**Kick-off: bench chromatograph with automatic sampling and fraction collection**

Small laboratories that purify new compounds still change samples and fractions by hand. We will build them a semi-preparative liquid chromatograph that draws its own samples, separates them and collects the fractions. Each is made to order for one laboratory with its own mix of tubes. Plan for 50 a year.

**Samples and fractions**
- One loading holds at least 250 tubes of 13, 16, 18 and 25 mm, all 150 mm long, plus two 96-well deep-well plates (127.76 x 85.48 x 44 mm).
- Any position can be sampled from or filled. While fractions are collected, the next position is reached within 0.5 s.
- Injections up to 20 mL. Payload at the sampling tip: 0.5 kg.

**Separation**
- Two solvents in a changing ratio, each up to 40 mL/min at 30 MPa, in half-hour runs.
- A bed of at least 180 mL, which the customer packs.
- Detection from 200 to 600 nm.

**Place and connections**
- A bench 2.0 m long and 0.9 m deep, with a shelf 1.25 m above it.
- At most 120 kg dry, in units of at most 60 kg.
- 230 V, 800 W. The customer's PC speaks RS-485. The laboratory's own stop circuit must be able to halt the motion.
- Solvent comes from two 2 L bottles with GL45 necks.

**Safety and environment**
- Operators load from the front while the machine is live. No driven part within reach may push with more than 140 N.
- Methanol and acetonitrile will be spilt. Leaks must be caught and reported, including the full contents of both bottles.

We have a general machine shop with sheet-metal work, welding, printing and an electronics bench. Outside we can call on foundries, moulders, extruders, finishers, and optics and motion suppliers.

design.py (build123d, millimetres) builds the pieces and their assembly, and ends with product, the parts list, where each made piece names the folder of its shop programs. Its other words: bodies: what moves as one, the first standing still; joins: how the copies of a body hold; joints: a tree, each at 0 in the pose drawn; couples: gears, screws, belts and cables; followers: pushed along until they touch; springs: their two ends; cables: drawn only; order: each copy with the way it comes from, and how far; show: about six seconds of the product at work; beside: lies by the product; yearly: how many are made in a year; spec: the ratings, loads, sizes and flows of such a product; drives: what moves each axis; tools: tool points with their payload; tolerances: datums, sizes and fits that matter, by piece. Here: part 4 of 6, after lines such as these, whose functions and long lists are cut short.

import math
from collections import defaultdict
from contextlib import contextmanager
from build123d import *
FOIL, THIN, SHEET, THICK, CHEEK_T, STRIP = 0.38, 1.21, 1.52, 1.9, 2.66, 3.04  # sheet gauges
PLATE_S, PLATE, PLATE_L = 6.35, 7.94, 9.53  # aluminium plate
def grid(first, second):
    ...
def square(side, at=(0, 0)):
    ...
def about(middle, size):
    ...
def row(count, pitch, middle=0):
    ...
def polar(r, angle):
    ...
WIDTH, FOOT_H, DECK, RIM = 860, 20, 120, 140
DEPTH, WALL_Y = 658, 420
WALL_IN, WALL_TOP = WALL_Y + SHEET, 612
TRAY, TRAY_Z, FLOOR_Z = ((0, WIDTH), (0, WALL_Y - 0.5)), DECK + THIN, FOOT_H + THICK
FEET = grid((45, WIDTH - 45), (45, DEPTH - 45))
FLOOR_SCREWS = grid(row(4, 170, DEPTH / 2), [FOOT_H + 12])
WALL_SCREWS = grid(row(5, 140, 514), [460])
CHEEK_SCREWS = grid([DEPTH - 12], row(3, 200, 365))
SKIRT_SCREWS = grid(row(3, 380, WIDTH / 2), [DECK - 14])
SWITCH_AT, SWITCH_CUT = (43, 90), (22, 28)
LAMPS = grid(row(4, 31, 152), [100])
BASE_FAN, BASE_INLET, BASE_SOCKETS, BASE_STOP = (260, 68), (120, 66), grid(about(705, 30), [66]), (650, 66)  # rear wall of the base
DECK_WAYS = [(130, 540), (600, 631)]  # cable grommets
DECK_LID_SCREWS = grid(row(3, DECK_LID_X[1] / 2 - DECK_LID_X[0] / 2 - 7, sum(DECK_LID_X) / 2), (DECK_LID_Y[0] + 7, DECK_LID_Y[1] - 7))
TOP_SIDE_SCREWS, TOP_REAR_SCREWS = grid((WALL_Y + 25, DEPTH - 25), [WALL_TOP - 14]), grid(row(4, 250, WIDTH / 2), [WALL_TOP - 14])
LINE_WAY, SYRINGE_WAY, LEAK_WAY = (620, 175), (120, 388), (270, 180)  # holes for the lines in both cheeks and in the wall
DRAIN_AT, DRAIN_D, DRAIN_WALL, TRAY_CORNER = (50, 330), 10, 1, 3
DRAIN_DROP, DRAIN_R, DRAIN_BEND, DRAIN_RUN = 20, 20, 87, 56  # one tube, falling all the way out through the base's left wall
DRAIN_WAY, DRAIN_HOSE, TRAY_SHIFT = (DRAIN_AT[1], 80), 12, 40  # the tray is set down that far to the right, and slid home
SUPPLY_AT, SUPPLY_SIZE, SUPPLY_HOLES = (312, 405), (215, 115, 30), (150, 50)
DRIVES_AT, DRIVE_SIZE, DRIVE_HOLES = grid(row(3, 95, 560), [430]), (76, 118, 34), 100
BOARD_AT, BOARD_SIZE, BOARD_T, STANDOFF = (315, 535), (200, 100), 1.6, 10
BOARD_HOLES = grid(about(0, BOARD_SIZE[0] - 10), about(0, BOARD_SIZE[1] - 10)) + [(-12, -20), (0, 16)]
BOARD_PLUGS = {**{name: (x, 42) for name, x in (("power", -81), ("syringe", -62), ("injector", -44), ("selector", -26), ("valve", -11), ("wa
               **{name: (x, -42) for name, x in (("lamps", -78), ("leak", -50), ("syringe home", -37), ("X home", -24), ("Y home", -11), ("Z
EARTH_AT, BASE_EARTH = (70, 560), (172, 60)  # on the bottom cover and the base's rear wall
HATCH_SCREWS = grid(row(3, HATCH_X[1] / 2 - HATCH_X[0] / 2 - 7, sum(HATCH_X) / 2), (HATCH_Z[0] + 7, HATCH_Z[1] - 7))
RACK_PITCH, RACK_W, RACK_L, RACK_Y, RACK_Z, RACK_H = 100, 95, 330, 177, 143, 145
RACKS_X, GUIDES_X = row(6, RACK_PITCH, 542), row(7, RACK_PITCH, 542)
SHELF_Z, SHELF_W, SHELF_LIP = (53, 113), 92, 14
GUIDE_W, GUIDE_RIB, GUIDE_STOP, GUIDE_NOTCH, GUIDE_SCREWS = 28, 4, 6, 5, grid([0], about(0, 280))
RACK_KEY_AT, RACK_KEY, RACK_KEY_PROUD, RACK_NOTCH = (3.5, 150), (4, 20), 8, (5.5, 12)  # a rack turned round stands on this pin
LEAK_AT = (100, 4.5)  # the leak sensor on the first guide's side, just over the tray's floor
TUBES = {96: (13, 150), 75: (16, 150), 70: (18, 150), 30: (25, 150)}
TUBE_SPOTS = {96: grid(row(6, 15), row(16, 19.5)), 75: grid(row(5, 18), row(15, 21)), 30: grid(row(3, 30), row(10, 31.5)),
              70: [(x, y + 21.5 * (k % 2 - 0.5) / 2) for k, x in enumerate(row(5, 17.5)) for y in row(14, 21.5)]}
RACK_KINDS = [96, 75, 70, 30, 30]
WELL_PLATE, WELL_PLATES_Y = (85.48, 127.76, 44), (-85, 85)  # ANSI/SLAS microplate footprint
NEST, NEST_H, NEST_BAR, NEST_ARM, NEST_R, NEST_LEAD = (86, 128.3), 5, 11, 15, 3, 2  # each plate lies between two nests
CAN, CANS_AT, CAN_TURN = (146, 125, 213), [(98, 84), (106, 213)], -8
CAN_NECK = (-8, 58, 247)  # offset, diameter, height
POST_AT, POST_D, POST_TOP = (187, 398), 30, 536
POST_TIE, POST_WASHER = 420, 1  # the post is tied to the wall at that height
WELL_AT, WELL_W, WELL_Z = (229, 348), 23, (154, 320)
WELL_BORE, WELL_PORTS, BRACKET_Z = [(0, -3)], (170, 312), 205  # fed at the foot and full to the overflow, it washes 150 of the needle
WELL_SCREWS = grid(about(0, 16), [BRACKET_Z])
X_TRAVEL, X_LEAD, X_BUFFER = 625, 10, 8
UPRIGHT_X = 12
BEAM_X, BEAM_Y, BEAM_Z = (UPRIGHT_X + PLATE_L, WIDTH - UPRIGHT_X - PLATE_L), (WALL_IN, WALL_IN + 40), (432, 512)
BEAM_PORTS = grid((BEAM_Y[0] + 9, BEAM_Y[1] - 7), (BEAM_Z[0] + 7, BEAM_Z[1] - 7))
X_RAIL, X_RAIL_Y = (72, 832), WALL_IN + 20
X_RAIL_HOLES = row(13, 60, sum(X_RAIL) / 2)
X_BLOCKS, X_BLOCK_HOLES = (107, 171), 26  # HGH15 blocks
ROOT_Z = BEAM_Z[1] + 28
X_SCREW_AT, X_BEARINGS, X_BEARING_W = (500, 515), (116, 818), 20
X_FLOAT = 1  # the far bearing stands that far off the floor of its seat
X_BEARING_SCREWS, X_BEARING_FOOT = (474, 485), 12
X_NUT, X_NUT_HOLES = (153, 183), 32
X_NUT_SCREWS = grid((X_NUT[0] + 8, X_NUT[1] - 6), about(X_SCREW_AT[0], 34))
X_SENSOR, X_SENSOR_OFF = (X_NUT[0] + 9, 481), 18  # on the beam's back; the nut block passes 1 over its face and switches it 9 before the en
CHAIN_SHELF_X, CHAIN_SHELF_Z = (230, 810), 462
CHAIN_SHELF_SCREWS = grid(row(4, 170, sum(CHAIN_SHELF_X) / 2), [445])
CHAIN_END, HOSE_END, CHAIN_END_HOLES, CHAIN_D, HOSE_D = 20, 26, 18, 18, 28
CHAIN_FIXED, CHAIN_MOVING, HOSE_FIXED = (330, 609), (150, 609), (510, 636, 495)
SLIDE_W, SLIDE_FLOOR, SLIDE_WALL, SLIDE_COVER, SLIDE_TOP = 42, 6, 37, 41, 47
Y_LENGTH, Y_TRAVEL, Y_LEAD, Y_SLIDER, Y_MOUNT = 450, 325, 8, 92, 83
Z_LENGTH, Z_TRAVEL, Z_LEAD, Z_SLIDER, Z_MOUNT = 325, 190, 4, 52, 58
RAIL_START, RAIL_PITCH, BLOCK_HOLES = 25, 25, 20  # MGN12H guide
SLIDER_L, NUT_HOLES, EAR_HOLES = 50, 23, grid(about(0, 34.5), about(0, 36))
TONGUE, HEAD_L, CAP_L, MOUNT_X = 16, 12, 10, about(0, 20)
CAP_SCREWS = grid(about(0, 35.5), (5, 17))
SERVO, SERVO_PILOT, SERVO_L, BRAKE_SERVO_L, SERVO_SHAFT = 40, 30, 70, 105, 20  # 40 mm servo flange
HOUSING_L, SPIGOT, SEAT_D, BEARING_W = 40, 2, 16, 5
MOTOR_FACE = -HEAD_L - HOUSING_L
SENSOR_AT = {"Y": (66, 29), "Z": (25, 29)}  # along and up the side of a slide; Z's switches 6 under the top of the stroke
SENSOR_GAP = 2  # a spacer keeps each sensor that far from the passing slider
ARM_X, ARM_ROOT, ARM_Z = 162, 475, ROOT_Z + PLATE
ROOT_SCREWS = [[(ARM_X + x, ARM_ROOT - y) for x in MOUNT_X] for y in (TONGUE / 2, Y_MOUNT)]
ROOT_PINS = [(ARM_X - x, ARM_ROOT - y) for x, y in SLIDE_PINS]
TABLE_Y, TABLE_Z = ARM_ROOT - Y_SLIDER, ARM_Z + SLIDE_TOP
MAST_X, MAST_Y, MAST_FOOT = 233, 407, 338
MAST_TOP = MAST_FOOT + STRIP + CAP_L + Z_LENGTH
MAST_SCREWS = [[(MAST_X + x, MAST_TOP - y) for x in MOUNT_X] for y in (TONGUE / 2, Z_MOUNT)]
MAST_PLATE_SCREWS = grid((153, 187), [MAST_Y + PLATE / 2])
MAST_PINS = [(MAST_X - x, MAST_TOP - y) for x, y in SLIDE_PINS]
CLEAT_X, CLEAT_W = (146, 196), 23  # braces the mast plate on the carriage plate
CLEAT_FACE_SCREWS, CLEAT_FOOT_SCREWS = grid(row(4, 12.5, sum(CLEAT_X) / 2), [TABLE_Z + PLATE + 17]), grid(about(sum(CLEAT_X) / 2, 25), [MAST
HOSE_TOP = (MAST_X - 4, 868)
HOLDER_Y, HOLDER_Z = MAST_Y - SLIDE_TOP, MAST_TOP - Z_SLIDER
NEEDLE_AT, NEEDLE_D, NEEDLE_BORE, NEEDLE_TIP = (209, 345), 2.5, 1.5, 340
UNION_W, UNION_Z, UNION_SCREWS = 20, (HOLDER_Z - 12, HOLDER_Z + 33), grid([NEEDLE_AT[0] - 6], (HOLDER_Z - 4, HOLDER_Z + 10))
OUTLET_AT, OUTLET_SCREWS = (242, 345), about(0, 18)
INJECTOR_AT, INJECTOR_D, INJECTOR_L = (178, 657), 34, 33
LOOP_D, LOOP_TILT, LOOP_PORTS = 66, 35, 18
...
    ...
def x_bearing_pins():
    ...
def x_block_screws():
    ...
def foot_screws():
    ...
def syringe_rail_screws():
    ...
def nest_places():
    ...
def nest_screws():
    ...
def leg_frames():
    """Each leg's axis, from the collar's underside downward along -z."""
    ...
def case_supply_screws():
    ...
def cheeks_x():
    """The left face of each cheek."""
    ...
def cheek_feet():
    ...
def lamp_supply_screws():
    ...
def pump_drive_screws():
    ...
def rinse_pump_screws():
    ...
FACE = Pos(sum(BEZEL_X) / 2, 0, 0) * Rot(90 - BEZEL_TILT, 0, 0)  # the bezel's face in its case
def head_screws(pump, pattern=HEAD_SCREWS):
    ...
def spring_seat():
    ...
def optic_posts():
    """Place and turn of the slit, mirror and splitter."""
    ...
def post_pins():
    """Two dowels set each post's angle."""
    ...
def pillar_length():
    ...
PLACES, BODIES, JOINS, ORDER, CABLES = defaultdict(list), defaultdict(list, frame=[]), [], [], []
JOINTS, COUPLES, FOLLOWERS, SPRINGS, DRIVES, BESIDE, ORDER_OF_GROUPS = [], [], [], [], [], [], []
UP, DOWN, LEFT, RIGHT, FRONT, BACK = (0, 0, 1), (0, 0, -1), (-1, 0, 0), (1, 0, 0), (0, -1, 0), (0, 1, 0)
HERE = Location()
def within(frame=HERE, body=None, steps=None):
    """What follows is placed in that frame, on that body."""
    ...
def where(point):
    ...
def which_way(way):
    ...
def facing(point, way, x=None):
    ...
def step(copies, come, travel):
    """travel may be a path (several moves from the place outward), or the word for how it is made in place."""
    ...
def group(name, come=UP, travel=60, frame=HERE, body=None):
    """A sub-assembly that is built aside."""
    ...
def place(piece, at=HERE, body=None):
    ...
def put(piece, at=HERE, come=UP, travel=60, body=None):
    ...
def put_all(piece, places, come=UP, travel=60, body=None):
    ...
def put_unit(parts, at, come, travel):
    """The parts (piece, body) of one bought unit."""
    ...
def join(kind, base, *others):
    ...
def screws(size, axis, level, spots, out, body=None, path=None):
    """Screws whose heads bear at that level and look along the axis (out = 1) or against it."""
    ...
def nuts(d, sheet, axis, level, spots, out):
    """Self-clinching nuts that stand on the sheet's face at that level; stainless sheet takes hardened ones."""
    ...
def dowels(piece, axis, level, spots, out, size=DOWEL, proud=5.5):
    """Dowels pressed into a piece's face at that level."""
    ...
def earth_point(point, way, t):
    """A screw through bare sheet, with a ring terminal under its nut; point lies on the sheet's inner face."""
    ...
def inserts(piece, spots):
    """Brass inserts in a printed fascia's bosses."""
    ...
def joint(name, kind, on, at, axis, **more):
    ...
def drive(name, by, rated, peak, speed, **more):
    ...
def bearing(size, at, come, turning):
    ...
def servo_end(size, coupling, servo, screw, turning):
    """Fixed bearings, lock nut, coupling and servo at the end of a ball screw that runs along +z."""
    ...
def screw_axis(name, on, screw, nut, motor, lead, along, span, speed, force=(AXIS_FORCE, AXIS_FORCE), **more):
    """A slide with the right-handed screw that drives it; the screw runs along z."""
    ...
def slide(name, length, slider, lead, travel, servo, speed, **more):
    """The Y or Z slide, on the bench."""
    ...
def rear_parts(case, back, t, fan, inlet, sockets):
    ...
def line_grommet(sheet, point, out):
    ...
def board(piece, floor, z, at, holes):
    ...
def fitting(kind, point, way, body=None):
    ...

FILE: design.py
def peristaltic_pump(name, at):
    with within(at):
        pump = put_unit([("Wash pump", None), ("Wash pump rotor", name)], HERE, UP, 60)
        screws("Button M3x8", "z", 3, grid([0], WASH_PUMP_HOLES), 1)
        joint(name, "hinge", "frame", (0, 0, 0), UP)
        drive(name, pump, 0.1, 0.2, 600)


def build_frame():
    base = put("Base")
    join("weld", base, put("Deck rib", HERE, DOWN, 110))  # spot welds, 40 apart along both brims; the tray covers their marks
    nuts(4, base, "z", DECK - THICK, guide_screws(), -1)
    nuts(3, base, "z", DECK - THICK, DECK_LID_SCREWS, -1)
    nuts(4, base, "y", DEPTH - THICK, SKIRT_SCREWS, -1)
    join("snap", base, put("Rocker switch", facing(spot("y", 0, SWITCH_AT), FRONT), FRONT, 30))
    for k, at in enumerate(LAMPS):
        join("snap", base, put("Red lamp" if k == 1 else "Green lamp", facing(spot("y", 0, at), FRONT), FRONT, 25))
    rear_parts(base, DEPTH, THICK, BASE_FAN, BASE_INLET, BASE_SOCKETS)
    join("snap", base, put("Stop socket", facing(spot("y", DEPTH, BASE_STOP), BACK), BACK, 40))
    earth_point(spot("y", DEPTH - THICK, BASE_EARTH), FRONT, THICK)
    join("press", base, *put_all("Grommet", [Pos(*at, DECK) for at in DECK_WAYS], UP, 10))
    put_all("Upright", [Pos(x, 0, 0) for x in (UPRIGHT_X, BEAM_X[1])])
    screws("Cap M5x12", "z", DECK - THICK, upright_screws(), -1)
    with group("electronics", DOWN, 120):
        floor = put("Bottom cover")
        nuts(4, floor, "z", FLOOR_Z, FEET, 1)
        for x, out in ((2 * THICK, 1), (WIDTH - 2 * THICK, -1)):
            nuts(4, floor, "x", x, FLOOR_SCREWS, out)
        put("Sampler supply", Pos(*SUPPLY_AT, FLOOR_Z))
        put_all("Servo drive", [Pos(*at, FLOOR_Z) for at in DRIVES_AT])
        screws("Button M4x8", "z", FOOT_H, supply_screws() + drive_screws(), -1)
        board("Sampler board", floor, FOOT_H, BOARD_AT, BOARD_HOLES)
        earth_point((*EARTH_AT, FLOOR_Z), UP, THICK)
        put_all("Sampler foot", [Pos(*at, FOOT_H) for at in FEET], DOWN, 10)
    screws("Button M4x8", "x", 0, FLOOR_SCREWS, -1)
    screws("Button M4x8", "x", WIDTH, FLOOR_SCREWS, 1)
    put("X beam", HERE, UP, 100)
    screws("Cap M5x20", "x", UPRIGHT_X, BEAM_PORTS, -1)
    screws("Cap M5x20", "x", WIDTH - UPRIGHT_X, BEAM_PORTS, 1)
    put("Chain shelf", HERE, BACK, 40)
    screws("Cap M4x10", "y", BEAM_Y[1] + THICK, CHAIN_SHELF_SCREWS, 1)
    put("Chain end", Pos(*CHAIN_FIXED, CHAIN_SHELF_Z + THICK) * Rot(0, 0, 90), UP, 20)
    screws("Button M3x6", "z", CHAIN_SHELF_Z, grid(about(CHAIN_FIXED[0], CHAIN_END_HOLES), [CHAIN_FIXED[1]]), -1)
    x, y, z = HOSE_FIXED
    put("Hose end", facing((x, y + HOSE_END / 2, z), FRONT), FRONT, 20)
    screws("Button M3x6", "y", y + HOSE_END / 2 + THICK, grid([x], about(z, CHAIN_END_HOLES)), 1)


def build_x_axis():
    along, top, y, z = lambda x: facing((x, *X_SCREW_AT), RIGHT), BEAM_Z[1], *X_SCREW_AT
    put("X rail", Pos(X_RAIL[0], X_RAIL_Y, top) * Rot(0, 0, -90))
    screws("Cap M4x16", "z", top + 9.5, grid(X_RAIL_HOLES, [X_RAIL_Y]), 1)
    for x in X_BLOCKS[::-1]:
        put("X guide block", Pos(x, X_RAIL_Y, top) * Rot(0, 0, -90), LEFT, x, "X")
    put("Long spacer", facing(spot("y", BEAM_Y[1], X_SENSOR), BACK), BACK, 15)
    put("Home sensor", facing(spot("y", BEAM_Y[1] + X_SENSOR_OFF, X_SENSOR), BACK, UP), BACK, 15)
    screws("Button M3x30", "y", BEAM_Y[1] + X_SENSOR_OFF + 7, [X_SENSOR], 1)
    dowels("X beam-1", "y", BEAM_Y[1], x_bearing_pins(), 1)
    with group("X drive", BACK, 70):
        screw, nut = step([place("X ball screw", along(X_BEARINGS[0] + HEAD_L), "X screw"), place("X ball nut", along(X_NUT[0]), "X")], UP, 60)
        put("X nut block", HERE, RIGHT, 700, "X")
        screws("Button M4x16", "x", X_NUT[0] - 8, grid(about(y, X_NUT_HOLES), [z]), -1, "X")
        far_buffer = put(f"Buffer {X_BUFFER}", along(X_BEARINGS[1] - X_BUFFER), RIGHT, 30)
        join("press", screw, bearing(688, along(X_BEARINGS[1] + HEAD_L - BEARING_W - X_FLOAT), RIGHT, "X screw")[1])
        buffer = put(f"Buffer {X_BUFFER}", along(X_BEARINGS[0] + X_BEARING_W), LEFT, 60)
        join("glue", put("X bearing block", Pos(X_BEARINGS[0], 0, 0), LEFT, 60), buffer)
        with within(along(X_BEARINGS[0] + HEAD_L)):
            motor = servo_end(688, "M8", "Servo", screw, "X screw")
            screw_axis("X", "frame", screw, nut, motor, X_LEAD, 1, [0, X_TRAVEL], 300)
        join("glue", put("X bearing block", Pos(X_BEARINGS[1], 0, 0), RIGHT, 30), far_buffer)
    screws("Cap M5x20", "y", BEAM_Y[1] + X_BEARING_FOOT, [s for x in X_BEARINGS for s in x_bearing_screws(x)], 1)
    with group("root", body="X"):
        dowels(put("Root plate"), "z", ARM_Z, ROOT_PINS, 1)
        put("Chain end", Pos(*CHAIN_MOVING, ARM_Z) * Rot(0, 0, 90), UP, 20)
        screws("Countersunk M3x12", "z", ROOT_Z, grid(about(CHAIN_MOVING[0], CHAIN_END_HOLES), [CHAIN_MOVING[1]]), -1)
    screws("Countersunk M4x12", "z", ARM_Z, x_block_screws(), 1, "X")
    screws("Button M4x16", "z", ARM_Z, X_NUT_SCREWS, 1, "X")


def build_syringe():
    x, arm, shelf_top = SYRINGE_X, SYRINGE_ARM, SYRINGE_SHELF_Z + PLATE
    rail = lambda z: facing((SYRINGE_RAIL_X, SYRINGE_BACK, z), BACK, LEFT)
    with group("syringe drive", BACK, 70):
        put("Syringe plate")
        with within(facing((x, SYRINGE_BACK, SELECTOR_Z), FRONT)):
            valve = put_unit([("Selector valve", None), ("Selector rotor", "selector valve")], HERE, DOWN, 50)
            joint("selector valve", "hinge", "frame", (0, 0, 0), UP, range=[0, 90])
            drive("selector valve", valve, 0.6, 1, 300)
        screws("Countersunk M3x12", "y", WALL_IN, square(NEMA17_HOLES, (x, SELECTOR_Z)), -1)
        put_unit([("Syringe barrel", None), ("Syringe plunger", "syringe")], Pos(x, SYRINGE_Y, 0), DOWN, 20)
        put("Syringe rail", rail(SYRINGE_RAIL[0]), BACK, 20)
        screws("Cap M3x10", "y", SYRINGE_BACK + 3.5, syringe_rail_screws(), 1)
        put("Syringe guide block", rail(sum(arm) / 2), UP, 70, "syringe")
        put("Syringe carriage", HERE, BACK, 70, "syringe")
        screws("Cap M3x16", "y", SYRINGE_BACK + 26, square(BLOCK_HOLES, (SYRINGE_RAIL_X, sum(arm) / 2)), 1, "syringe")
        put("Syringe shelf", HERE, BACK, 30)
        screws("Countersunk M4x16", "y", WALL_IN, SYRINGE_SHELF_SCREWS, -1)
        with within(Pos(x, SYRINGE_SCREW_Y, SYRINGE_SHELF_Z)):
            motor = put_unit([("Syringe motor", None), ("Syringe screw", "syringe screw")], HERE, DOWN, 150)
            nut = put("Syringe nut", facing((0, 0, arm[1] - SYRINGE_SHELF_Z), DOWN, BACK), UP, 45, "syringe")
            screw_axis("syringe", "frame", motor[1], nut, motor, SYRINGE_LEAD, 1, [-SYRINGE_STROKE, 0], 20, (200, 350))
        screws("Countersunk M3x12", "z", shelf_top, square(NEMA17_HOLES, (x, SYRINGE_SCREW_Y)), 1)
        screws("Cap M3x10", "z", arm[1] + 4, grid([x], about(SYRINGE_SCREW_Y, 18)), 1, "syringe")
        put("Home sensor", facing(spot("y", SYRINGE_BACK, SYRINGE_SENSOR), BACK, DOWN), BACK, 15)
        screws("Button M3x12", "y", SYRINGE_BACK + 7, [SYRINGE_SENSOR], 1)
        screws("Cap M4x40", "z", arm[0], [(x, SYRINGE_Y)], -1, "syringe")
    put("Syringe guard", HERE, FRONT, 60)
    screws("Button M4x10", "y", WALL_Y - SHEET, SYRINGE_PLATE_SCREWS, -1)
    for way in (LEFT, RIGHT):
        fitting("Tube fitting", (x + 13 * way[0], SYRINGE_Y, SELECTOR_Z), way)


def build_wall():
    with group("wall", FRONT, 250):
        wall = put("Rear wall")
        nuts(3, wall, "y", WALL_IN, shifted(grid([0], WASH_PUMP_HOLES), WASH_PUMP_AT), 1)
        for at in (SYRINGE_WAY, LEAK_WAY):
            line_grommet(wall, spot("y", WALL_Y, at), FRONT)
        line_grommet(wall, spot("x", WIDTH, LINE_WAY), RIGHT)
        line_grommet(wall, spot("x", 0, LINE_WAY), LEFT)
    screws("Button M4x8", "y", WALL_Y, WALL_SCREWS, -1)
    with group("tray", travel=[(TRAY_SHIFT, 0, 0), (0, 0, DRAIN_DROP + DRAIN_R + DRAIN_D), (0, -WALL_Y - 10, 0)]):
        tray = put("Tray")
        join("weld", tray, *put_all("Tray corner", [Pos(*at, DECK) for at in corners_of(*TRAY)], UP, 30), put("Drain", Pos(*DRAIN_AT, TRAY_Z), DOWN, 10))  # TIG, tight all round
    join("crimp", "Drain-1", put("Drain elbow", Pos(*DRAIN_AT, TRAY_Z) * drain_end(), tuple((Rot(0, DRAIN_BEND, 0) * Pos(DOWN)).position), 25))  # its nut swages a ferrule on the tube
    build_syringe()
    peristaltic_pump("wash pump", facing(spot("y", WALL_Y, WASH_PUMP_AT), FRONT))


def build_arm():
    with group("Y slide", UP, 80, Pos(ARM_X, ARM_ROOT, ARM_Z) * Rot(0, 0, 180), "X"):
        slide("Y", Y_LENGTH, Y_SLIDER, Y_LEAD, Y_TRAVEL, "Servo", 250)
        screws("Button M3x16", "y", Y_LENGTH + CAP_L, CAP_SCREWS, 1)
    screws("Cap M4x25", "z", ROOT_Z, ROOT_SCREWS[0], -1, "X", [(0, 0, -90), (0, 200, 0)])
    screws("Countersunk M4x16", "z", ROOT_Z, ROOT_SCREWS[1], -1, "X")


def build_head():
    back, (nx, ny), foot = MAST_Y + PLATE, NEEDLE_AT, MAST_FOOT + STRIP
    with within(body="Y"):
        with group("carriage", UP, 40):
            put("Carriage plate")
            dowels(put("Mast plate"), "y", MAST_Y, MAST_PINS, -1)
            screws("Countersunk M4x16", "z", TABLE_Z, MAST_PLATE_SCREWS, -1)
        screws("Countersunk M3x12", "z", TABLE_Z + PLATE, shifted(EAR_HOLES, (ARM_X, TABLE_Y)), 1)
        put("Mast cleat", HERE, FRONT, 30)
        screws("Button M4x30", "z", TABLE_Z + PLATE + CLEAT_W, CLEAT_FOOT_SCREWS, 1)
        screws("Button M4x30", "y", MAST_Y - CLEAT_W, CLEAT_FACE_SCREWS, -1)
        with group("Z slide", travel=[(0, -10, 0), (120, 0, 0)]):
            with within(facing((MAST_X, MAST_Y, MAST_TOP), FRONT, LEFT)):
                slide("Z", Z_LENGTH, Z_SLIDER, Z_LEAD, Z_TRAVEL, "Brake servo", 200, brake=True)
            put("Foot plate", HERE, DOWN, 20)
            screws("Button M3x20", "z", MAST_FOOT, foot_screws(), -1)
            put("Needle guide", Pos(nx, ny, foot), UP, 15)
            put("E-clip", Pos(nx, ny, MAST_FOOT - 0.85), LEFT, 12)
            step([place("Collecting valve", Pos(*OUTLET_AT, foot)), place("Valve coil", Pos(*OUTLET_AT, foot + 18))], UP, 25)
            screws("Button M3x8", "z", MAST_FOOT, shifted(grid(OUTLET_SCREWS, [0]), OUTLET_AT), -1)
            fitting("Blue fitting", (OUTLET_AT[0] + 12, OUTLET_AT[1], foot + 11), RIGHT)
            fitting("Tube fitting", (OUTLET_AT[0], OUTLET_AT[1] - 12, foot + 11), FRONT)
            with within(body="Z"):
                put("Needle plate", HERE, FRONT, 20)
                screws("Countersunk M3x10", "y", HOLDER_Y - PLATE_S, shifted(EAR_HOLES, (MAST_X, HOLDER_Z)), -1)
                with group("needle", travel=[(0, 0, 35), (0, -30, 0)]):
                    put("Needle union")
                    ferrule = put("Needle ferrule", Pos(nx, ny, UNION_Z[0]), DOWN, 12)
                    put("Needle nut", Pos(nx, ny, UNION_Z[0]), DOWN, 10)
                    join("crimp", ferrule, put("Needle", Pos(nx, ny, 0), DOWN, 60))  # swaged by the nut
                    fitting("Tube fitting", (nx, ny, UNION_Z[1]), UP)
                screws("Button M3x20", "y", ny - 8, UNION_SCREWS, -1)
        screws("Countersunk M4x16", "y", back, MAST_SCREWS[1], 1)
        put("Hose stay", HERE, BACK, 20)
        screws("Cap M4x30", "y", back + PLATE_S, MAST_SCREWS[0], 1)
        put("Hose end", facing(spot("y", back, HOSE_TOP), FRONT), FRONT, 20)
        screws("Button M3x10", "y", back + PLATE_S, grid([HOSE_TOP[0]], about(HOSE_TOP[1], CHAIN_END_HOLES)), 1)
        with within(facing(spot("y", back, INJECTOR_AT), FRONT)):
            valve = put_unit([("Injection valve", None), ("Injection rotor", "injection valve")], HERE, DOWN, 55)
            screws("Button M3x12", "z", PLATE, square(NEMA17_HOLES), 1)
            joint("injection valve", "hinge", "Y", (0, 0, 0), UP, range=[0, 60])
            drive("injection valve", valve, 2, 3, 300)
        coil = Pos(INJECTOR_AT[0], MAST_Y - INJECTOR_L - 43, INJECTOR_AT[1]) * Rot(0, LOOP_TILT - 90, 0) * Pos(-26, 0, 0)
        join("crimp", valve[0], put("Sample loop", coil, FRONT, 20))  # its two ends have nuts and ferrules


def build_deck():
    put_all("Guide seal", [Pos(*at, TRAY_Z + 0.6) for at in guide_screws()], UP, 30)
    guides = put_all("Rack guide", [Pos(x, RACK_Y, TRAY_Z) for x in GUIDES_X], UP, 30)
    screws("Countersunk M4x30", "z", RACK_Z, guide_screws(), 1)
    for guide, x in zip(guides, GUIDES_X[:-1]):
        dowels(guide, "z", RACK_Z, shifted([RACK_KEY_AT], (x, RACK_Y)), 1, RACK_KEY, RACK_KEY_PROUD)
    side, at = GUIDES_X[0] - GUIDE_W / 2, shifted([LEAK_AT], (RACK_Y, TRAY_Z))
    put("Leak sensor", facing(spot("x", side, *at), LEFT, FRONT), LEFT, 15)
    screws("Button M3x16", "x", side - 7, at, -1)


def build_wash_station():
    put("Post washer", Pos(*POST_AT, TRAY_Z), UP, 30)
    with group("wash station", travel=[(0, -25, 0), (28, 0, 0), (0, 0, 35), (0, -420, 0)]):
        put("Wash post", Pos(*POST_AT, 0))
        put("Wash bracket", HERE, DOWN, 100)
        screws("Set M5x10", "x", POST_AT[0] - POST_D / 2 - 10, [(POST_AT[1], BRACKET_Z)], -1)
        with within(Pos(*WELL_AT, 0)):
            put("Wash well", HERE, FRONT, 20)
            screws("Button M3x30", "y", -WELL_W / 2, WELL_SCREWS, -1)
            put("Well plug", Pos(*WELL_BORE[0], WELL_Z[0]), DOWN, 10)
            for kind, z in zip(("Tube fitting", "Overflow connector"), WELL_PORTS):
                fitting(kind, (0, WELL_W / 2, z), BACK)
    screws("Cap M8x20", "z", DECK - THICK, [POST_AT], -1, path=[(0, 0, -26), (0, 80, 0), (0, 0, 50), (0, 250, 0)])  # through the deck's opening
    put("Spacer", facing((POST_AT[0], WALL_Y, POST_TIE), FRONT), LEFT, 30)
    screws("Button M4x16", "y", WALL_IN, [(POST_AT[0], POST_TIE)], 1)


def cover_gantry():
    with group("top cover", UP, 30):
        cover = put("Top cover")
        join("weld", cover, put("Top rib", HERE, DOWN, 30))  # spot welds, 40 apart along both brims
        nuts(3, cover, "y", DEPTH - SHEET, TOP_REAR_SCREWS, -1)
        for x, out in ((2 * SHEET, 1), (WIDTH - 2 * SHEET, -1)):
            nuts(3, cover, "x", x, TOP_SIDE_SCREWS, out)
    screws("Button M3x6", "x", 0, TOP_SIDE_SCREWS, -1)
    screws("Button M3x6", "x", WIDTH, TOP_SIDE_SCREWS, 1)


def close_sampler():
    put("Deck lid", HERE, UP, 30)
    screws("Button M3x6", "z", DECK + SHEET, DECK_LID_SCREWS, 1)
    with group("rear cover", BACK, 240):
        cover = put("Rear cover")
        nuts(3, cover, "y", DEPTH, HATCH_SCREWS, -1)
        for x, out in ((2 * SHEET, 1), (WIDTH - 2 * SHEET, -1)):
            nuts(3, cover, "x", x, CHEEK_SCREWS, out)
    screws("Button M3x6", "x", 0, CHEEK_SCREWS, -1)
    screws("Button M3x6", "x", WIDTH, CHEEK_SCREWS, 1)
    screws("Button M4x8", "y", DEPTH + SHEET, SKIRT_SCREWS, 1)
    screws("Button M3x6", "y", DEPTH + SHEET, TOP_REAR_SCREWS, 1)
    put("Hatch", HERE, BACK, 20)
    screws("Button M3x6", "y", DEPTH + 2 * SHEET, HATCH_SCREWS, 1)


def load_racks():
    for k, x in enumerate(RACKS_X):
        places = RACK_KINDS[k] if k < len(RACK_KINDS) else None
        with group(f"rack {k + 1}", travel=[(0, 0, RACK_KEY_PROUD + 2), (0, -360, 0)], frame=Pos(x, RACK_Y, RACK_Z)):
            rack = put("Rack frame")
            for z in SHELF_Z if places else SHELF_Z[1:]:
                shelf = put(f"Hole plate {places}" if places else "Plate shelf", Pos(0, 0, z), RIGHT, 100)
                join("weld", rack, shelf)  # spot welds
            if places:
                join("rests", rack, *put_all(f"Tube {TUBES[places][0]}", [Pos(*at, THIN) for at in TUBE_SPOTS[places]], UP, 150))
            else:
                nuts(3, shelf, "z", SHELF_Z[1] - THIN, nest_screws(), -1)
                put_all("Plate nest", [Pos(0, 0, SHELF_Z[1]) * at for at in nest_places()], UP, 40)
                screws("Countersunk M3x8", "z", SHELF_Z[1] + NEST_H, nest_screws(), 1)
                join("rests", shelf, *put_all("Well plate", [Pos(0, y, SHELF_Z[1]) for y in WELL_PLATES_Y], UP, 40))
        JOINS.extend([rack, f"Rack guide-{k + side}", "rests"] for side in (1, 2))
    for k, at in enumerate(CANS_AT[::-1]):
        with group(f"can {k + 1}", travel=[(0, 0, 25), (0, -300, 0)], frame=Pos(*at, TRAY_Z) * Rot(0, 0, CAN_TURN)):
            can = put("Wash can")
            put("Can cap", Pos(CAN_NECK[0], 0, CAN_NECK[2]), UP, 30)
        JOINS.append([can, "Tray-1", "rests"])


def column_end(name):
    """Frit, seal, distributor and cap on the tube's end, which looks along +z."""
    put("Column seal", Pos(0, 0, -GLAND_L), UP, 20)
    put("Frit", Pos(0, 0, -GLAND_L), UP, 20)
    with group(name, UP, 20, Pos(0, 0, DISTRIBUTOR_Z)):
        put("Distributor")
        put("Gland ring", Pos(0, 0, sum(GLAND_GROOVE) / 2), DOWN, 10)
    put("Column cap", Pos(0, 0, -COLUMN_THREAD), UP, 50)
    fitting("Capillary nut", (0, 0, DISTRIBUTOR_Z + DISTRIBUTOR_L), UP)


def build_column():
    with group("column", UP, 100, COLUMN):
        BESIDE.append(put("Collar"))
        for frame in leg_frames():
            with within(frame):
                put("Leg", Pos(0, 0, LEG_SPOT), DOWN, 20)
                stud = Pos(0, 0, LEG_SPOT - LEG_L - 5)
                ball = (frame * stud * Pos(0, 0, -3)).position
                step([place("Foot stud", stud), place("Tripod foot", frame.inverse() * Pos(ball.X, ball.Y, 0))], DOWN, 20)
        with group("packed column", UP, 270):
            tube = put("Column tube", Pos(0, 0, sum(COLUMN_Z) / 2) * Rot(0, 0, -35))
            with within(facing((0, 0, COLUMN_Z[0]), DOWN)):
                column_end("column inlet")
            put("Packing", Pos(0, 0, COLUMN_Z[0] + GLAND_L), UP, "poured")
            with within(Pos(0, 0, COLUMN_Z[1])):
                column_end("column outlet")
            halves = [Pos(0, 0, COLLAR_Z[1]) * Rot(0, 0, turn) for turn in (60, 240)]
            for half in halves:
                with within(half):
                    join("clamp", tube, put("Column bush", HERE, BACK, 30))
            for half in halves:
                with within(half):
                    screws("Cap M4x16", "y", BUSH_EAR, [BUSH_SCREW], 1, path=45)
        screws("Set M6x16", "y", (BUSH_SEAT - BUSH_PLAY) / 2 + 16, COLLAR_SCREW, 1)


def build_keypad(name):
    with group(name + " keypad", FRONT, 30, FACE):
        bezel = put("Bezel")
        with within(FACE.inverse()):
            inserts(bezel, BEZEL_SCREWS)
        join("glue", bezel, put("Key panel", HERE, DOWN, 50))
        put("Key mat", Pos(0, 0, KEYPAD_BACK), DOWN, 50)
        put_all("Key spacer", [Pos(*at, KEYPAD_BACK - MAT_T) for at in KEY_BOARD_SCREWS], DOWN, 40)
        put("Run key", Pos(*RUN_KEY, KEYPAD_BACK), DOWN, 50)
        put("Key board", Pos(0, 0, KEYPAD_BACK - MAT_T - BOARD_T), DOWN, 40)
        screws("Tapping 2.9x13", "z", KEYPAD_BACK - MAT_T - BOARD_T, KEY_BOARD_SCREWS, -1)
        put("Display", Pos(0, DISPLAY_Y, KEYPAD_BACK), DOWN, 30)
        screws("Tapping 2.9x9.5", "z", KEYPAD_BACK - 2, DISPLAY_SCREWS, -1)
    screws("Button M3x6", "y", CASE_FRONT + SHEET, BEZEL_SCREWS, 1)


def build_outlet(pump):
    """Outlet tee and purge valve."""
    purge = pump + " purge valve"
    put("Outlet tee", facing(spot("y", CASE_FRONT, TEE_AT[pump]), FRONT), FRONT, 30)
    screws("Button M4x8", "y", CASE_FRONT + SHEET, [TEE_AT[pump]], 1)
    with group(purge, FRONT, 70, facing(spot("y", CASE_FRONT, PURGE_AT), FRONT)):
        put("Purge body")
        put("Pressure sensor", HERE, DOWN, 12)
        with group(pump + " purge needle", UP, 25, Pos(0, 0, PURGE_SEAT), purge):
            join("press", put("Purge needle"), put("Purge knob", Pos(0, 0, PURGE_THREAD[1]), UP, 20))  # on a knurl
            put("Purge seal", Pos(0, 0, sum(PURGE_GROOVE) / 2), DOWN, 10)
        joint(purge, "screw", "frame", (0, 0, 0), UP, pitch=1, range=[0, 2880], comes_out=True)
    screws("Button M4x8", "y", CASE_FRONT + SHEET, shifted(grid(PURGE_SCREWS, [0]), PURGE_AT), 1)

def build_pump_drive(pump):
    kind, cam, rotor, half = pump.capitalize(), pump + " cam", pump + " motor", CRANKCASE_W / 2
    left, right = cheeks_x()
    shaft, motor_y = lambda x, y=CAM_Y: facing((x, y, PUMP_Z), RIGHT), CAM_Y + BELT_CENTRES
    with group(pump + " drive", travel=[(0, 45, 0), (0, 0, 210)]):
        housing = put(kind + " cam housing", Pos(PUMP_X, 0, PUMP_Z))
        for y in PISTON_BUSHES_Y[::-1]:  # the first stops on the bore's shoulder, the second is set by a stepped mandrel
            join("press", housing, *put_all("Piston bush", [facing((x, y, PUMP_Z), BACK) for x in about(PUMP_X, SPACING[pump])], FRONT, 80))
        put_all("Grease nipple", [Pos(x, CAM_Y, PUMP_Z + CRANKCASE_H / 2) for x in about(PUMP_X, SPACING[pump])], UP, 10)
        camshaft = put(kind + " camshaft", shaft(PUMP_X), LEFT, 130, cam)
        for x, come in ((PUMP_X - half, LEFT), (PUMP_X + half - CAM_BEARING[1], RIGHT)):
            bearing(6201, shaft(x), come, cam)
        joint(cam, "hinge", "frame", (PUMP_X, CAM_Y, PUMP_Z), RIGHT)
        for k, x in enumerate(about(PUMP_X, SPACING[pump])):
            body = f"{pump} piston {k + 1}"
            with group(body, FRONT, 90, facing((x, ROLLER_Y, PUMP_Z), FRONT), body):
                piston = put("Piston")
                roller = put("Cam roller", facing((-ROLLER_W / 2, 0, 0), RIGHT), DOWN, 20)
                join("press", piston, put("Roller pin", facing((-9, 0, 0), RIGHT), LEFT, 25))
                put("Plunger", Pos(0, 0, PLUNGER_SEAT), UP, 12)
                put("Plunger nut", Pos(0, 0, PISTON_NOSE), UP, PLUNGER_L)
                joint(body, "slide", "frame", (0, 0, 0), UP, range=[-CAM_THROW - 0.2, CAM_THROW + 0.2])
            FOLLOWERS.append({"joint": body, "between": [roller, camshaft], "toward": -1})
            join("press", housing, put("Key pin", Pos(x, ROLLER_Y - PISTON_KEY, PUMP_Z - 22.5), UP, 55))
        for x, face, out in ((left, left, -1), (right, right + CHEEK_T, 1)):
            with group(f"{pump} cheek {out}", (out, 0, 0), 40, Pos(x, 0, 0)):
                cheek = put("Drive cheek")
                nuts(4, cheek, "z", SHEET + CHEEK_T, grid([CHEEK_FOOT_X], CHEEK_FEET), 1)
                if out < 0:
                    nuts(3, cheek, "x", CHEEK_T, [INDEX_AT], 1)
            screws("Button M4x10", "x", face, CHEEK_SCREWS_AT, out)
        motor = put_unit([("Pump motor", None), ("Pump motor rotor", rotor)], facing((left + CHEEK_T, motor_y, PUMP_Z), LEFT, UP), None, [(23, 0, 0), (0, 0, 70)])
        screws("Button M4x8", "x", left, square(NEMA23_HOLES, (motor_y, PUMP_Z)), -1)
        put("Home sensor", facing((left, *INDEX_AT), LEFT, UP), LEFT, 15)
        screws("Button M3x12", "x", left - 7, [INDEX_AT], -1)
        wheels = [put("Cam pulley", shaft(PULLEY_X[0]), LEFT, 25, cam)]
        belt = put("Pump belt", shaft(PULLEY_X[0]), LEFT, 15)
        wheels.append(put("Motor pulley", shaft(PULLEY_X[0], motor_y), LEFT, 25, rotor))
        for y, body, on_flat, beside in ((CAM_Y, cam, INDEX_FLAG, 10), (motor_y, rotor, 5, 4)):
            screws(f"Set M4x{on_flat}", "z", PUMP_Z + 3.5 + on_flat, [(PULLEY_X[0] + PULLEY_SCREW, y)], 1, body)
            screws(f"Set M4x{beside}", "y", y + 4 + beside, [(PULLEY_X[0] + PULLEY_SCREW, PUMP_Z)], 1, body)
        joint(rotor, "hinge", "frame", (PUMP_X, motor_y, PUMP_Z), RIGHT)
        COUPLES.append({"follows": rotor, "drive": cam, "between": wheels[::-1], "belt": belt})
        drive(cam, motor, 3.6, 5.1, 800)
    put("Stepper drive", Pos(*PUMP_DRIVE_AT, SHEET) * Rot(0, 0, 180), UP, 210)
    screws("Button M4x8", "z", 0, cheek_feet() + pump_drive_screws(), -1)


def on_plunger(x, y):
    return facing((x, y, 0), BACK)


def build_seal_wash(pump, chassis):
    h, bores = HEAD_SIZE[pump][1], [b for b, _ in HEAD_BORES[pump]]
    with within(Pos(PUMP_X, 0, PUMP_Z)):
        for k, x in enumerate(about(0, SPACING[pump])):
            ends = (x, spring_seat(), 0), (x, ROLLER_Y - PISTON_L, 0)
            SPRINGS.append({"copy": put("Piston spring", facing(ends[0], BACK), FRONT, 80), "from": ["frame", where(ends[0])], "to": [f"{pump} piston {k + 1}", where(ends[1])]})
            put("Seal washer", on_plunger(x, spring_seat() - SEAL_WASHER), FRONT, 50)  # the spring holds it over the rear seal
        for k, x in enumerate(HEADS_X[pump]):
            with group(f"{pump} wash block {k + 1}", FRONT, 50, Pos(x, 0, 0)):
                wash = put(pump.capitalize() + " wash block")
                put_all("Backup ring", [on_plunger(b, HEAD_Y[1] - HEAD_PILOT_L) for b in bores], FRONT, 10)
                join("press", wash, *put_all("Plunger seal", [on_plunger(b, spring_seat() - SEAL_WASHER - SEAL_L) for b in bores], BACK, 10))
                for way in (UP, DOWN):
                    put_all("Barb", [facing((b, WASH_PORT_Y, way[2] * (h / 2 - BARB_L)), way) for b in bores], way, 15)
        screws("Cap M4x25", "y", WASH_SCREW_Y, head_screws(pump, WASH_SCREWS), -1)
    nuts(3, chassis, "y", CASE_BACK - SHEET, rinse_pump_screws(), -1)
    peristaltic_pump(pump + " rinse pump", facing(spot("y", CASE_BACK, RINSE_PUMP_AT), BACK, DOWN))


def build_front_panel(name, chassis):
    with group(name + " panel", FRONT, 70):
        panel = put(name.capitalize() + " panel")
        if name == "detector":
            magnets = put_all("Magnet", [facing(spot("y", CASE_FRONT, s), FRONT) for s in PANEL_SCREWS], BACK, 8)
            join("glue", panel, *magnets)
            join("magnet", chassis, *magnets)
        else:
            inserts(panel, PANEL_SCREWS)
    if name != "detector":
        screws("Button M3x6", "y", CASE_FRONT + SHEET, PANEL_SCREWS[:2], 1, path=[(0, 30, 0), (-30, 0, 0), (0, 0, 210)])
        screws("Button M3x6", "y", CASE_FRONT + SHEET, PANEL_SCREWS[2:], 1)


def build_liquid_end(pump):
    kind, h, bores = pump.capitalize(), HEAD_SIZE[pump][1], [b for b, _ in HEAD_BORES[pump]]
    manifold_top = -h / 2 - 24
    for at, d, ports in ((TEE_AT[pump], TEE_D, TEE_PORTS), (PURGE_AT, PURGE_D, PURGE_PORTS)):
        with within(facing(spot("y", CASE_FRONT, at), FRONT)):
            for way, z in ports:
                fitting("Capillary nut", Vector(way) * (d / 2 - 0.7) + Vector(0, 0, z), way)
    with within(Pos(PUMP_X, 0, PUMP_Z)):
        for k, x in enumerate(HEADS_X[pump]):
            with group(f"{pump} head {k + 1}", FRONT, 40, Pos(x, 0, 0)):
                join("press", put(kind + " head"), *put_all("Plunger seal", [on_plunger(b, HEAD_Y[1] - HEAD_PILOT_L - SEAL_L) for b in bores], BACK, 10))
                for way in (UP, DOWN):
                    on_seat = lambda height: [facing((b, PORT_Y, way[2] * (h / 2 - CARTRIDGE_SEAT + height)), way) for b in bores]
                    put_all("Check cartridge", on_seat(0), way, 22)  # inlet and outlet cartridges both pass liquid upward
                    put_all("Check holder", on_seat(CARTRIDGE_L), way, 12)
                    put_all("Capillary nut" if way == UP else "Inlet union", on_seat(CARTRIDGE_L + HOLDER_L), way, 10)
                put_all("Inlet seal", [Pos(b, PORT_Y, manifold_top - sum(STEM_GROOVE) / 2) for b in bores], DOWN, 10)
        screws("Cap M5x55", "y", HEAD_Y[0] + 9, head_screws(pump), -1)
        with group(pump + " manifold", DOWN, 12, Pos(0, PORT_Y, manifold_top)):
            put(kind + " manifold")
            fitting("Tube fitting", (MANIFOLD_W[pump] / 2, 0, GALLERY_Z), RIGHT)
            put("Port plug", facing((-MANIFOLD_W[pump] / 2, 0, GALLERY_Z), RIGHT), LEFT, 10)
        for out in (1, -1):
            screws("Set M3x10", "x", out * ((SPACING[pump] + STEM_NECK) / 2 + 10), [(PORT_Y, manifold_top - STEM_LOCK)], out)


def build_drip_pan(chassis):
    line_grommet(chassis, (*PAN_DRAIN, SHEET), UP)
    line_grommet(chassis, spot("y", CASE_BACK, TRAY_LEAD), BACK)
    with group("drip pan", UP, 210):
        put("Drip pan")
        put("Barb", facing((*PAN_DRAIN, PAN_Z[0]), DOWN), DOWN, 8)
        put("Leak sensor", facing((*PAN_SENSOR, PAN_FLOOR), UP, BACK), UP, 15)
        screws("Button M3x12", "z", PAN_FLOOR + 7, [PAN_SENSOR], 1)
    screws("Button M3x10", "y", CASE_FRONT, PAN_SCREWS, -1)


def build_optics():
    (low, top), y, x = OPTICS_Z, OPTICS_SIZE[1] / 2, OPTICS_SIZE[0] / 2
    put("Stepper drive", Pos(*PUMP_DRIVE_AT, SHEET) * Rot(0, 0, 180), UP, 210)
    with group("optics", UP, 210, Pos(*OPTICS_AT)):
        box = put("Optical box")
        put_all("Pillar", [Pos(*at, low - pillar_length()) for at in PILLARS], DOWN, 10)
        screws("Button M4x16", "z", low + OPTICS_WALL, PILLARS, 1)
        with within(Pos(*GRATING_AT, 0) * Rot(0, 0, GRATING_TURN)):
            motor = step([place("Grating motor", Pos(0, 0, low) * Rot(0, 0, -GRATING_TURN)), place("Grating motor rotor", Pos(0, 0, low) * Rot(0, 0, 90), "grating")], DOWN, 25)
            with group("grating", UP, 40, body="grating"):
                join("glue", put("Grating holder"), put("Grating", HERE, FRONT, 10))
            screws("Set M3x6", "y", 8, [(0, -10.5)], 1, "grating")
            joint("grating", "hinge", "frame", (0, 0, 0), UP, range=[-12, 18])  # zero order to 700 nm; a microstep is 0.1 nm, and the encoder is true to 0.6 nm
            drive("grating", motor, 0.18, 0.25, 90)
        screws("Button M3x12", "z", low + OPTICS_WALL, square(NEMA17_HOLES, GRATING_AT), 1)
        with within(Pos(*FILTER_AT, low + OPTICS_WALL)):
            solenoid = put_unit([("Filter solenoid", None), ("Filter flag", "order filter")], HERE, UP, 40)
            screws("Button M3x12", "z", -OPTICS_WALL, FILTER_SCREWS, -1)
            joint("order filter", "hinge", "frame", (0, 0, 0), UP, range=[-90, 0])
            drive("order filter", solenoid, 0.003, 0.006, 900)
        dowels(box, "z", low + OPTICS_WALL, post_pins(), 1, POST_PIN, 4)
        for optic, (at, turn) in zip(("Slit", "Mirror", "Beam splitter"), optic_posts()):
            with within(Pos(*at, 0) * Rot(0, 0, turn)):
                join("glue", put("Optic post", HERE, UP, 40), put(optic, Pos(0, 0, -6), UP, 30))
        screws("Button M4x12", "z", low, [at for at, _ in optic_posts()], -1)
        join("glue", box, put("Lens", facing((LAMP_X, y - 4, 0), BACK), BACK, 10), put("Photodiode", facing((x - DIODE_SEAT, REFERENCE_Y, 0), RIGHT), RIGHT, 10))
        put("Lamp insulator", Pos(LAMP_X, y, 0), BACK, 20)
        with group("lamp", BACK, 20, Pos(LAMP_X, y + INSULATOR_T, 0)):
            put("Lamp house")
            put("Deuterium lamp", Pos(0, LAMP_HOUSE / 2, 30))
            screws("Button M3x10", "z", 33, shifted(LAMP_SCREWS, (0, LAMP_HOUSE / 2)), 1)
        screws("Cap M4x55", "y", y + INSULATOR_T + LAMP_HOUSE, shifted(LAMP_HOUSE_SCREWS, (LAMP_X, 0)), 1)
        with group("hood", FRONT, 20, Pos(*OPTICS_AT).inverse()):
            line_grommet(put("Cell hood"), spot("x", BAY_X[0], BAY_WAY), LEFT)
        screws("Button M3x6", "y", -y - SHEET, HOOD_SCREWS, -1)
        with group("flow cell", FRONT, 100, facing((SPLITTER_AT[0], -y, 0), FRONT)):
            put("Flow cell")
            squeeze = (GASKET_FREE - GASKET_T) / 2
            for way in (DOWN, UP):
                for piece, z in (("Cell gasket", -GASKET_T - squeeze), ("Cell window", 0), ("Cell gasket", 2 - squeeze), ("Window screw", 2 + GASKET_T)):
                    screw = put(piece, facing((0, 0, CELL_L / 2 + (LIGHT_PATH / 2 + z) * way[2]), way), way, 15)
            join("glue", screw, put("Photodiode", Pos(0, 0, (CELL_L + LIGHT_PATH) / 2 + GASKET_T + 6), UP, 10))
            for way in (BACK, FRONT):
                fitting("Capillary nut", Vector(way) * (CELL_D / 2 - 0.7) + Vector(0, 0, CELL_L / 2), way)
        screws("Cap M4x30", "y", -y - CELL_L, shifted(grid(CELL_SCREWS, [0]), (SPLITTER_AT[0], 0)), -1)
        put("Optics lid", HERE, UP, 30)
        screws("Button M3x6", "z", top + SHEET, LID_SCREWS, 1)
    put("Lamp supply", Pos(*LAMP_SUPPLY_AT, SHEET) * Rot(0, 0, 180), UP, 210)
    screws("Button M4x8", "z", 0, shifted(PILLARS, OPTICS_AT) + lamp_supply_screws() + pump_drive_screws(), -1)


def level(k):
    return STACK * Pos(0, 0, CASE_FOOT + k * (CASE_H + CASE_FOOT))


def build_stack():
    below = None
    for k, name in enumerate(MODULES):
        with group(name + " module", UP, 40, level(k)):
            chassis = put("Detector chassis" if name == "detector" else "Chassis")
            nuts(4, chassis, "z", SHEET, CASE_FEET, 1)
            for side in (1, -1):
                nuts(4, chassis, "x", side * (CASE_W / 2 - SKIN - SHEET), CASE_SCREWS, -side)
            feet = put_all("Case foot", [Pos(*at, 0) for at in CASE_FEET], DOWN, 10)
            build_keypad(name)
            if name == "detector":
                build_drip_pan(chassis)
                build_optics()
                build_front_panel(name, chassis)
            else:
                build_outlet(name)
                build_pump_drive(name)
                build_front_panel(name, chassis)
                build_seal_wash(name, chassis)
                build_liquid_end(name)
            if name == "twin":
                put("Mixer", facing(spot("y", CASE_BACK, MIXER_AT), BACK), BACK, 20)
                screws("Button M4x8", "y", CASE_BACK - SHEET, grid(about(MIXER_AT[0], 40), [MIXER_AT[1]]), -1)
            board("Module board", chassis, 0, CASE_BOARD_AT, CASE_BOARD_HOLES)
            put("Module supply", Pos(*CASE_SUPPLY_AT, SHEET), UP, 210)
            screws("Button M4x8", "z", 0, case_supply_screws(), -1)
            earth_point((*CASE_EARTH, SHEET), UP, SHEET)
            rear_parts(chassis, CASE_BACK, SHEET, CASE_FAN, CASE_INLET, CASE_SOCKETS)
            join("snap", chassis, put("Rocker switch", facing(spot("y", CASE_BACK, CASE_SWITCH), BACK, LEFT), BACK, 30))
            with group(name + " cover", UP, 210):
                cover = put("Case cover")
                earth_point((*CASE_EARTH, CASE_H - SKIN), DOWN, SKIN)
            for out in (-1, 1):
                screws("Pan M4x8", "x", out * CASE_W / 2, CASE_SCREWS, out)
        join("rests", below, *feet) if below else BESIDE.append(chassis)
        below = cover
    with group("bottle tray", UP, 40, level(len(MODULES))):
        tray = put("Bottle tray")
        join("weld", tray, *put_all("Bottle tray corner", [Pos(*at, 0) for at in corners_of(*BOTTLE_TRAY)], DOWN, 40))  # TIG, tight all round
        x, y = TRAY_SENSOR
        join("weld", tray, put("Sensor block", Pos(x, y, THIN), UP, 110))
        put("Leak sensor", facing((x, y, THIN + LEAK_AT[1]), LEFT, FRONT), LEFT, 15)
        screws("Button M3x12", "x", x - 7, [(y, THIN + LEAK_AT[1])], -1)
        feet = put_all("Tray foot", [Pos(*at, 0) for at in CASE_FEET], DOWN, 10)
        join("glue", tray, *feet)
        join("rests", below, *feet)
        join("rests", tray, put("Rinse bottle", Pos(*RINSE_AT, THIN), UP, 110))
        join("rests", tray, *put_all("Bottle", [Pos(*at, THIN) for at in BOTTLES_AT], UP, 110))
        put_all("Bottle cap", [Pos(*at, THIN + BOTTLE_H) for at in BOTTLES_AT], UP, 35)


COLUMN, STACK = Pos(*COLUMN_AT, 0) * Rot(0, 0, COLUMN_TURN), Pos(*STACK_AT, 0) * Rot(0, 0, STACK_TURN)
MODULES = ("single", "twin", "detector")
for stage in (build_frame, build_x_axis, build_wall, build_arm, build_deck, build_wash_station, cover_gantry, build_head, close_sampler, load_racks, build_column, build_stack):
    stage()


# ================================================================== cables and liquid lines
BLACK, GREY_LEAD, RED, BROWN, BLUE, EARTH = "black rubber", "grey rubber", "red rubber", "brown rubber", "blue rubber", "#9fb52a rubber"
FEP, STEEL_LINE, PEEK_LINE, PLUG_H = "white plastic", "stainless steel", "#d9c3a5 plastic", 7  # the 30 MPa lines that flex in the hose are PEEK, 1.6 x 0.5


def lead(d, finish, *stops):
    """stops: points, (point, way), or the name of the body that carries the points after it."""
    body, through = "frame", []
    for stop in stops:
        if isinstance(stop, str):
            body = stop
        else:
            through.append([body, where(stop)] if len(stop) == 3 else [body, where(stop[0]), which_way(stop[1])])
    CABLES.append({"d": d, "finish": finish, "through": through})


def moved(point, x=0, y=0, z=0):
    return point[0] + x, point[1] + y, point[2] + z


def rising(point, height=22):
    """A lead leaves a terminal or plug upward."""
    return (point, UP), moved(point, z=height)


def landing(point, height=22):
    return moved(point, z=height), (point, DOWN)


def terminal(at, size, floor, x):
    return at[0] + x, at[1] + size[1] / 2 - 6, floor + 14


def plug(name):
    return (*shifted([BOARD_PLUGS[name]], BOARD_AT)[0], FOOT_H + STANDOFF + BOARD_T + PLUG_H)


def case_plug(name):
    return (*shifted([CASE_PLUGS[name]], CASE_BOARD_AT)[0], STANDOFF + BOARD_T + PLUG_H)


def through_deck(way, place):
    """Up through a grommet; place: one of nine in its bore."""
    (x, y), (dx, dy) = shifted([polar(8 * bool(place), 45 * place)], DECK_WAYS[way])[0], ((28, 0), (0, -28))[way]
    return (x + dx, y + dy, DECK - 42), ((x, y, DECK - 10), UP), ((x, y, DECK + 12), UP)


def through_hose(dx=0, dy=0):
    """From the link on the chain shelf, over the arch, to the link on the mast: 860 above the cover, where the far corner takes 822."""
    x, y, z = moved(HOSE_FIXED, dx, dy)
    top = (HOSE_TOP[0] - dx, MAST_Y + PLATE - HOSE_END / 2 + dy, HOSE_TOP[1] + 15)
    return (((x, y, z + 15), UP), ((x, y, 700), UP), ((441 + 0.8 * dx, 655 + dy, 1008 + 0.6 * dx), (-0.65, -0.35, 1)),
            "Y", ((289 - 0.6 * dx, 495 + dy, 1050 + 0.8 * dx), (-0.35, -0.55, -0.4)), (top, DOWN))


def up_the_hose(dx, dy):
    x, y, z = moved(HOSE_FIXED, dx, dy - 1.5)
    way = through_hose(dx, dy - 1.5)
    return ((x, y - 10, CHAIN_SHELF_Z - 25), UP), ((x, y, z - 15), UP), *way, (moved(way[-1][0], z=-30), DOWN)


def through_chain(dy=0):
    y, low, high, bend = CHAIN_FIXED[1] + dy, CHAIN_SHELF_Z + THICK + 11.5, ARM_Z + 11.5, 480
    r = (high + 12 - low) / 2
    return (((CHAIN_FIXED[0] + 15, y, low), RIGHT), ((bend - 6, y, low), RIGHT), ((bend - 6 + r, y, low + r), UP), ((bend - 6, y, high + 12), LEFT),
            "X", ((CHAIN_MOVING[0] + 15, y, high), LEFT))


def along_the_chain(dy):
    way = through_chain(dy)
    return (moved(way[0][0], -70, 0, -45), UP), (moved(way[0][0], -35), RIGHT), *way, (moved(way[-1][0], -32), LEFT)


def wire_sampler():
    supply = lambda x: terminal(SUPPLY_AT, SUPPLY_SIZE, FLOOR_Z, x)
    servo_drive = lambda k, x: terminal(DRIVES_AT[k], DRIVE_SIZE, FLOOR_Z, x)
    inlet, switch = (BASE_INLET[0], DEPTH - 28, BASE_INLET[1]), (SWITCH_AT[0], 24, SWITCH_AT[1])
    base_lug, floor_lug = (BASE_EARTH[0] + 10, DEPTH - THICK - 4.7, BASE_EARTH[1]), (EARTH_AT[0] + 10, EARTH_AT[1], FLOOR_Z + 4.7)
    for k, core in enumerate((BROWN, BLUE)):
        side = 10 * k - 5
        lead(2.5, core, (moved(inlet, side), FRONT), (100 + side, 540, 85), (120 + side, 330, 85), (52 + side, 110, 94), (moved(switch, side, 0, 6), FRONT))
        lead(2.5, core, (moved(switch, side, 0, -6), BACK), (56 + side, 110, 76), (145 + side, 330, 64), *landing(supply(-90 + 10 * k), 32))
    lead(2.5, EARTH, (moved(inlet, z=-8), FRONT), (150, 612, 56), moved(base_lug, -4, -20), (base_lug, BACK))
    lead(2.5, EARTH, (base_lug, FRONT), moved(base_lug, 0, -30, -6), (130, 590, 44), *landing(floor_lug, 14))
    lead(2.5, EARTH, *rising(floor_lug, 12), (100, 500, 62), *landing(supply(-70), 28))
    for k, core in enumerate((RED, BLACK)):
        lead(2.2, core, *rising(supply(20 + 8 * k), 30), (280 + 5 * k, 520, 82), *landing(moved(plug("power"), 4 * k - 2)))
        for n in range(3):
            lead(3, core, *rising(supply(45 + 16 * n + 8 * k), 24), (400 + 55 * n, 472 - 6 * n, 76 + 4 * k), *landing(servo_drive(n, -27 + 6 * k), 24))
    for n, axis in enumerate("XYZ"):
        lead(4, GREY_LEAD, *rising(plug(axis + " drive")), (DRIVES_AT[n][0] - 60, 535, 78), *landing(servo_drive(n, -10), 28))
    for k, (name, (x, z)) in enumerate(zip(("stop", "data 1", "data 2"), [BASE_STOP, *BASE_SOCKETS])):
        lead(4, GREY_LEAD, *rising(plug(name)), (480, 560 - 15 * k, 94), (x - 14, 585, 72), ((x, DEPTH - 26, z), BACK))
    lead(3, BLACK, *rising(plug("fan")), (292, 602, 84), ((BASE_FAN[0] + 26, DEPTH - THICK - 25, BASE_FAN[1] + 18), BACK))
    for k, (x, z) in enumerate(LAMPS):
        for core, pin, side in ((RED, 0, -1), (BLACK, k + 1, 1)):
            lead(1.4, core, *rising(moved(plug("lamps"), row(5, 2.5)[pin]), 30), (150 + 4 * k + side, 330, 85), (x + side, 80, 92), ((x + 1.2 * side, 16, z), FRONT))

    # Behind the wall, at the left.
    left = lambda name, place: (*rising(plug(name)), (205, 522 + 5 * place, 76), *through_deck(0, place))
    leak = (GUIDES_X[0] - GUIDE_W / 2 - 3.5, RACK_Y + LEAK_AT[0] + 6, TRAY_Z + LEAK_AT[1])
    lead(3, GREY_LEAD, *left("leak", 7), (210, 490, 175), *[(spot("y", y, LEAK_WAY), FRONT) for y in (WALL_Y + 12, WALL_Y - 4)], (248, 388, 145), (moved(leak, y=70), FRONT), (leak, FRONT))
    lead(4, BLACK, *left("syringe", 4), (85, 515, 150), ((SYRINGE_X, SYRINGE_SCREW_Y + NEMA17 / 2, 135), FRONT))
    lead(3, BLACK, *left("wash", 5), (133, 505, 168), ((WASH_PUMP_AT[0], WALL_Y + 44, WASH_PUMP_AT[1]), FRONT))
    lead(4, BLACK, *left("selector", 0), (90, 525, 330), ((SYRINGE_X, SYRINGE_BACK + 52, SELECTOR_Z), FRONT))
    lead(3, GREY_LEAD, *left("syringe home", 3), (60, 505, 315), (56, 448, 318), ((SYRINGE_SENSOR[0], SYRINGE_BACK + 3.5, SYRINGE_SENSOR[1] + 6), DOWN))
    lead(3, GREY_LEAD, *left("X home", 1), (145, 525, 380), ((X_SENSOR[0], BEAM_Y[1] + X_SENSOR_OFF + 3.5, X_SENSOR[1] - 6), UP))
    for k, (finish, place) in enumerate(((BLACK, 2), (GREY_LEAD, 6))):  # motor, then encoder
        lead(5, finish, *rising(servo_drive(0, 8 + 14 * k), 34), (300, 505 + 7 * k, 88), *through_deck(0, place), (70 + 8 * k, 556, 420), (18 + 8 * k, 545, 525), ((15 + 8 * k, X_SCREW_AT[0] + 7, X_SCREW_AT[1] + 23), FRONT))

    # Through the chain to the arm.
    lead(CHAIN_D, "black plastic", *through_chain())
    to_chain = lambda place: (*through_deck(1, place), (430, 590, 290))
    for k, (finish, place) in enumerate(((BLACK, 3), (GREY_LEAD, 4))):
        y = CHAIN_MOVING[1] - 25 - 4 + 8 * k
        lead(4.5, finish, *rising(servo_drive(1, 8 + 14 * k), 26), *to_chain(place), *along_the_chain(4.8 - 4.8 * k), (112 + 7 * k, y + 14, ARM_Z + 9), (135, y, ARM_Z + 6), ((ARM_X - 7, y, ARM_Z + 6), RIGHT))
    sensor = (ARM_X + SLIDE_W / 2 + SENSOR_GAP + 3.5, ARM_ROOT - SENSOR_AT["Y"][0], ARM_Z + SENSOR_AT["Y"][1] - 6)
    lead(3, GREY_LEAD, *rising(plug("Y home")), (480, 550, 86), *to_chain(2), *along_the_chain(-4.8), (122, 590, ARM_Z + 16), (128, 568, ARM_Z + 6), (ARM_X, 556, ARM_Z + 4), (sensor[0] + 2, 525, ARM_Z + 5), (sensor[0], 440, ARM_Z + 6), (sensor, UP))

    # Through the hose to the mast.
    lead(HOSE_D, "black plastic", *through_hose())
    motor_top = MAST_TOP - MOTOR_FACE + BRAKE_SERVO_L
    for k, (finish, place) in enumerate(((BLACK, 6), (GREY_LEAD, 1))):
        lead(5, finish, *rising(servo_drive(2, 8 + 14 * k), 26), *through_deck(1, place), *up_the_hose(-6 + 5.5 * k, 0), ((MAST_X + 3 - 6 * k, MAST_Y - 6, motor_top - 4), DOWN))
    to_hose = lambda name, place, dx, dy: (*rising(plug(name)), (480, 585 + dx, 84), *through_deck(1, place), *up_the_hose(dx, dy))
    lead(3, GREY_LEAD, *to_hose("Z home", 5, -7.5, 5), (248, 408, 828), (257, 403, 740), (259.5, 398, 675), ((MAST_X + SLIDE_W / 2 + SENSOR_GAP + 3.5, MAST_Y - SENSOR_AT["Z"][1] + 6, MAST_TOP - SENSOR_AT["Z"][0]), FRONT))
    lead(3, BLACK, *to_hose("valve", 7, -4, 6), (237, 385, 842), (241, 358, 840), (243, 348, 810), (243, 346, 600), *landing((*OUTLET_AT, MAST_FOOT + STRIP + 54), 16))
    lead(4, BLACK, *to_hose("injector", 0, 7.5, 6), (211, 408, 830), (203, 420, 750), *landing((INJECTOR_AT[0] + 14, MAST_Y + 50, INJECTOR_AT[1] + NEMA17 / 2), 16))


def stacked(k, *point):
    """A point of a stack's module."""
    return tuple((level(k) * Pos(*point)).position)


def under_case(x):
    """From inside a front panel, under the case, to its back."""
    return ((x, HOLLOW_Y, 2), DOWN), ((x, HOLLOW_Y + 10, -8), BACK), ((x, CASE_BACK + 4, -8), BACK)
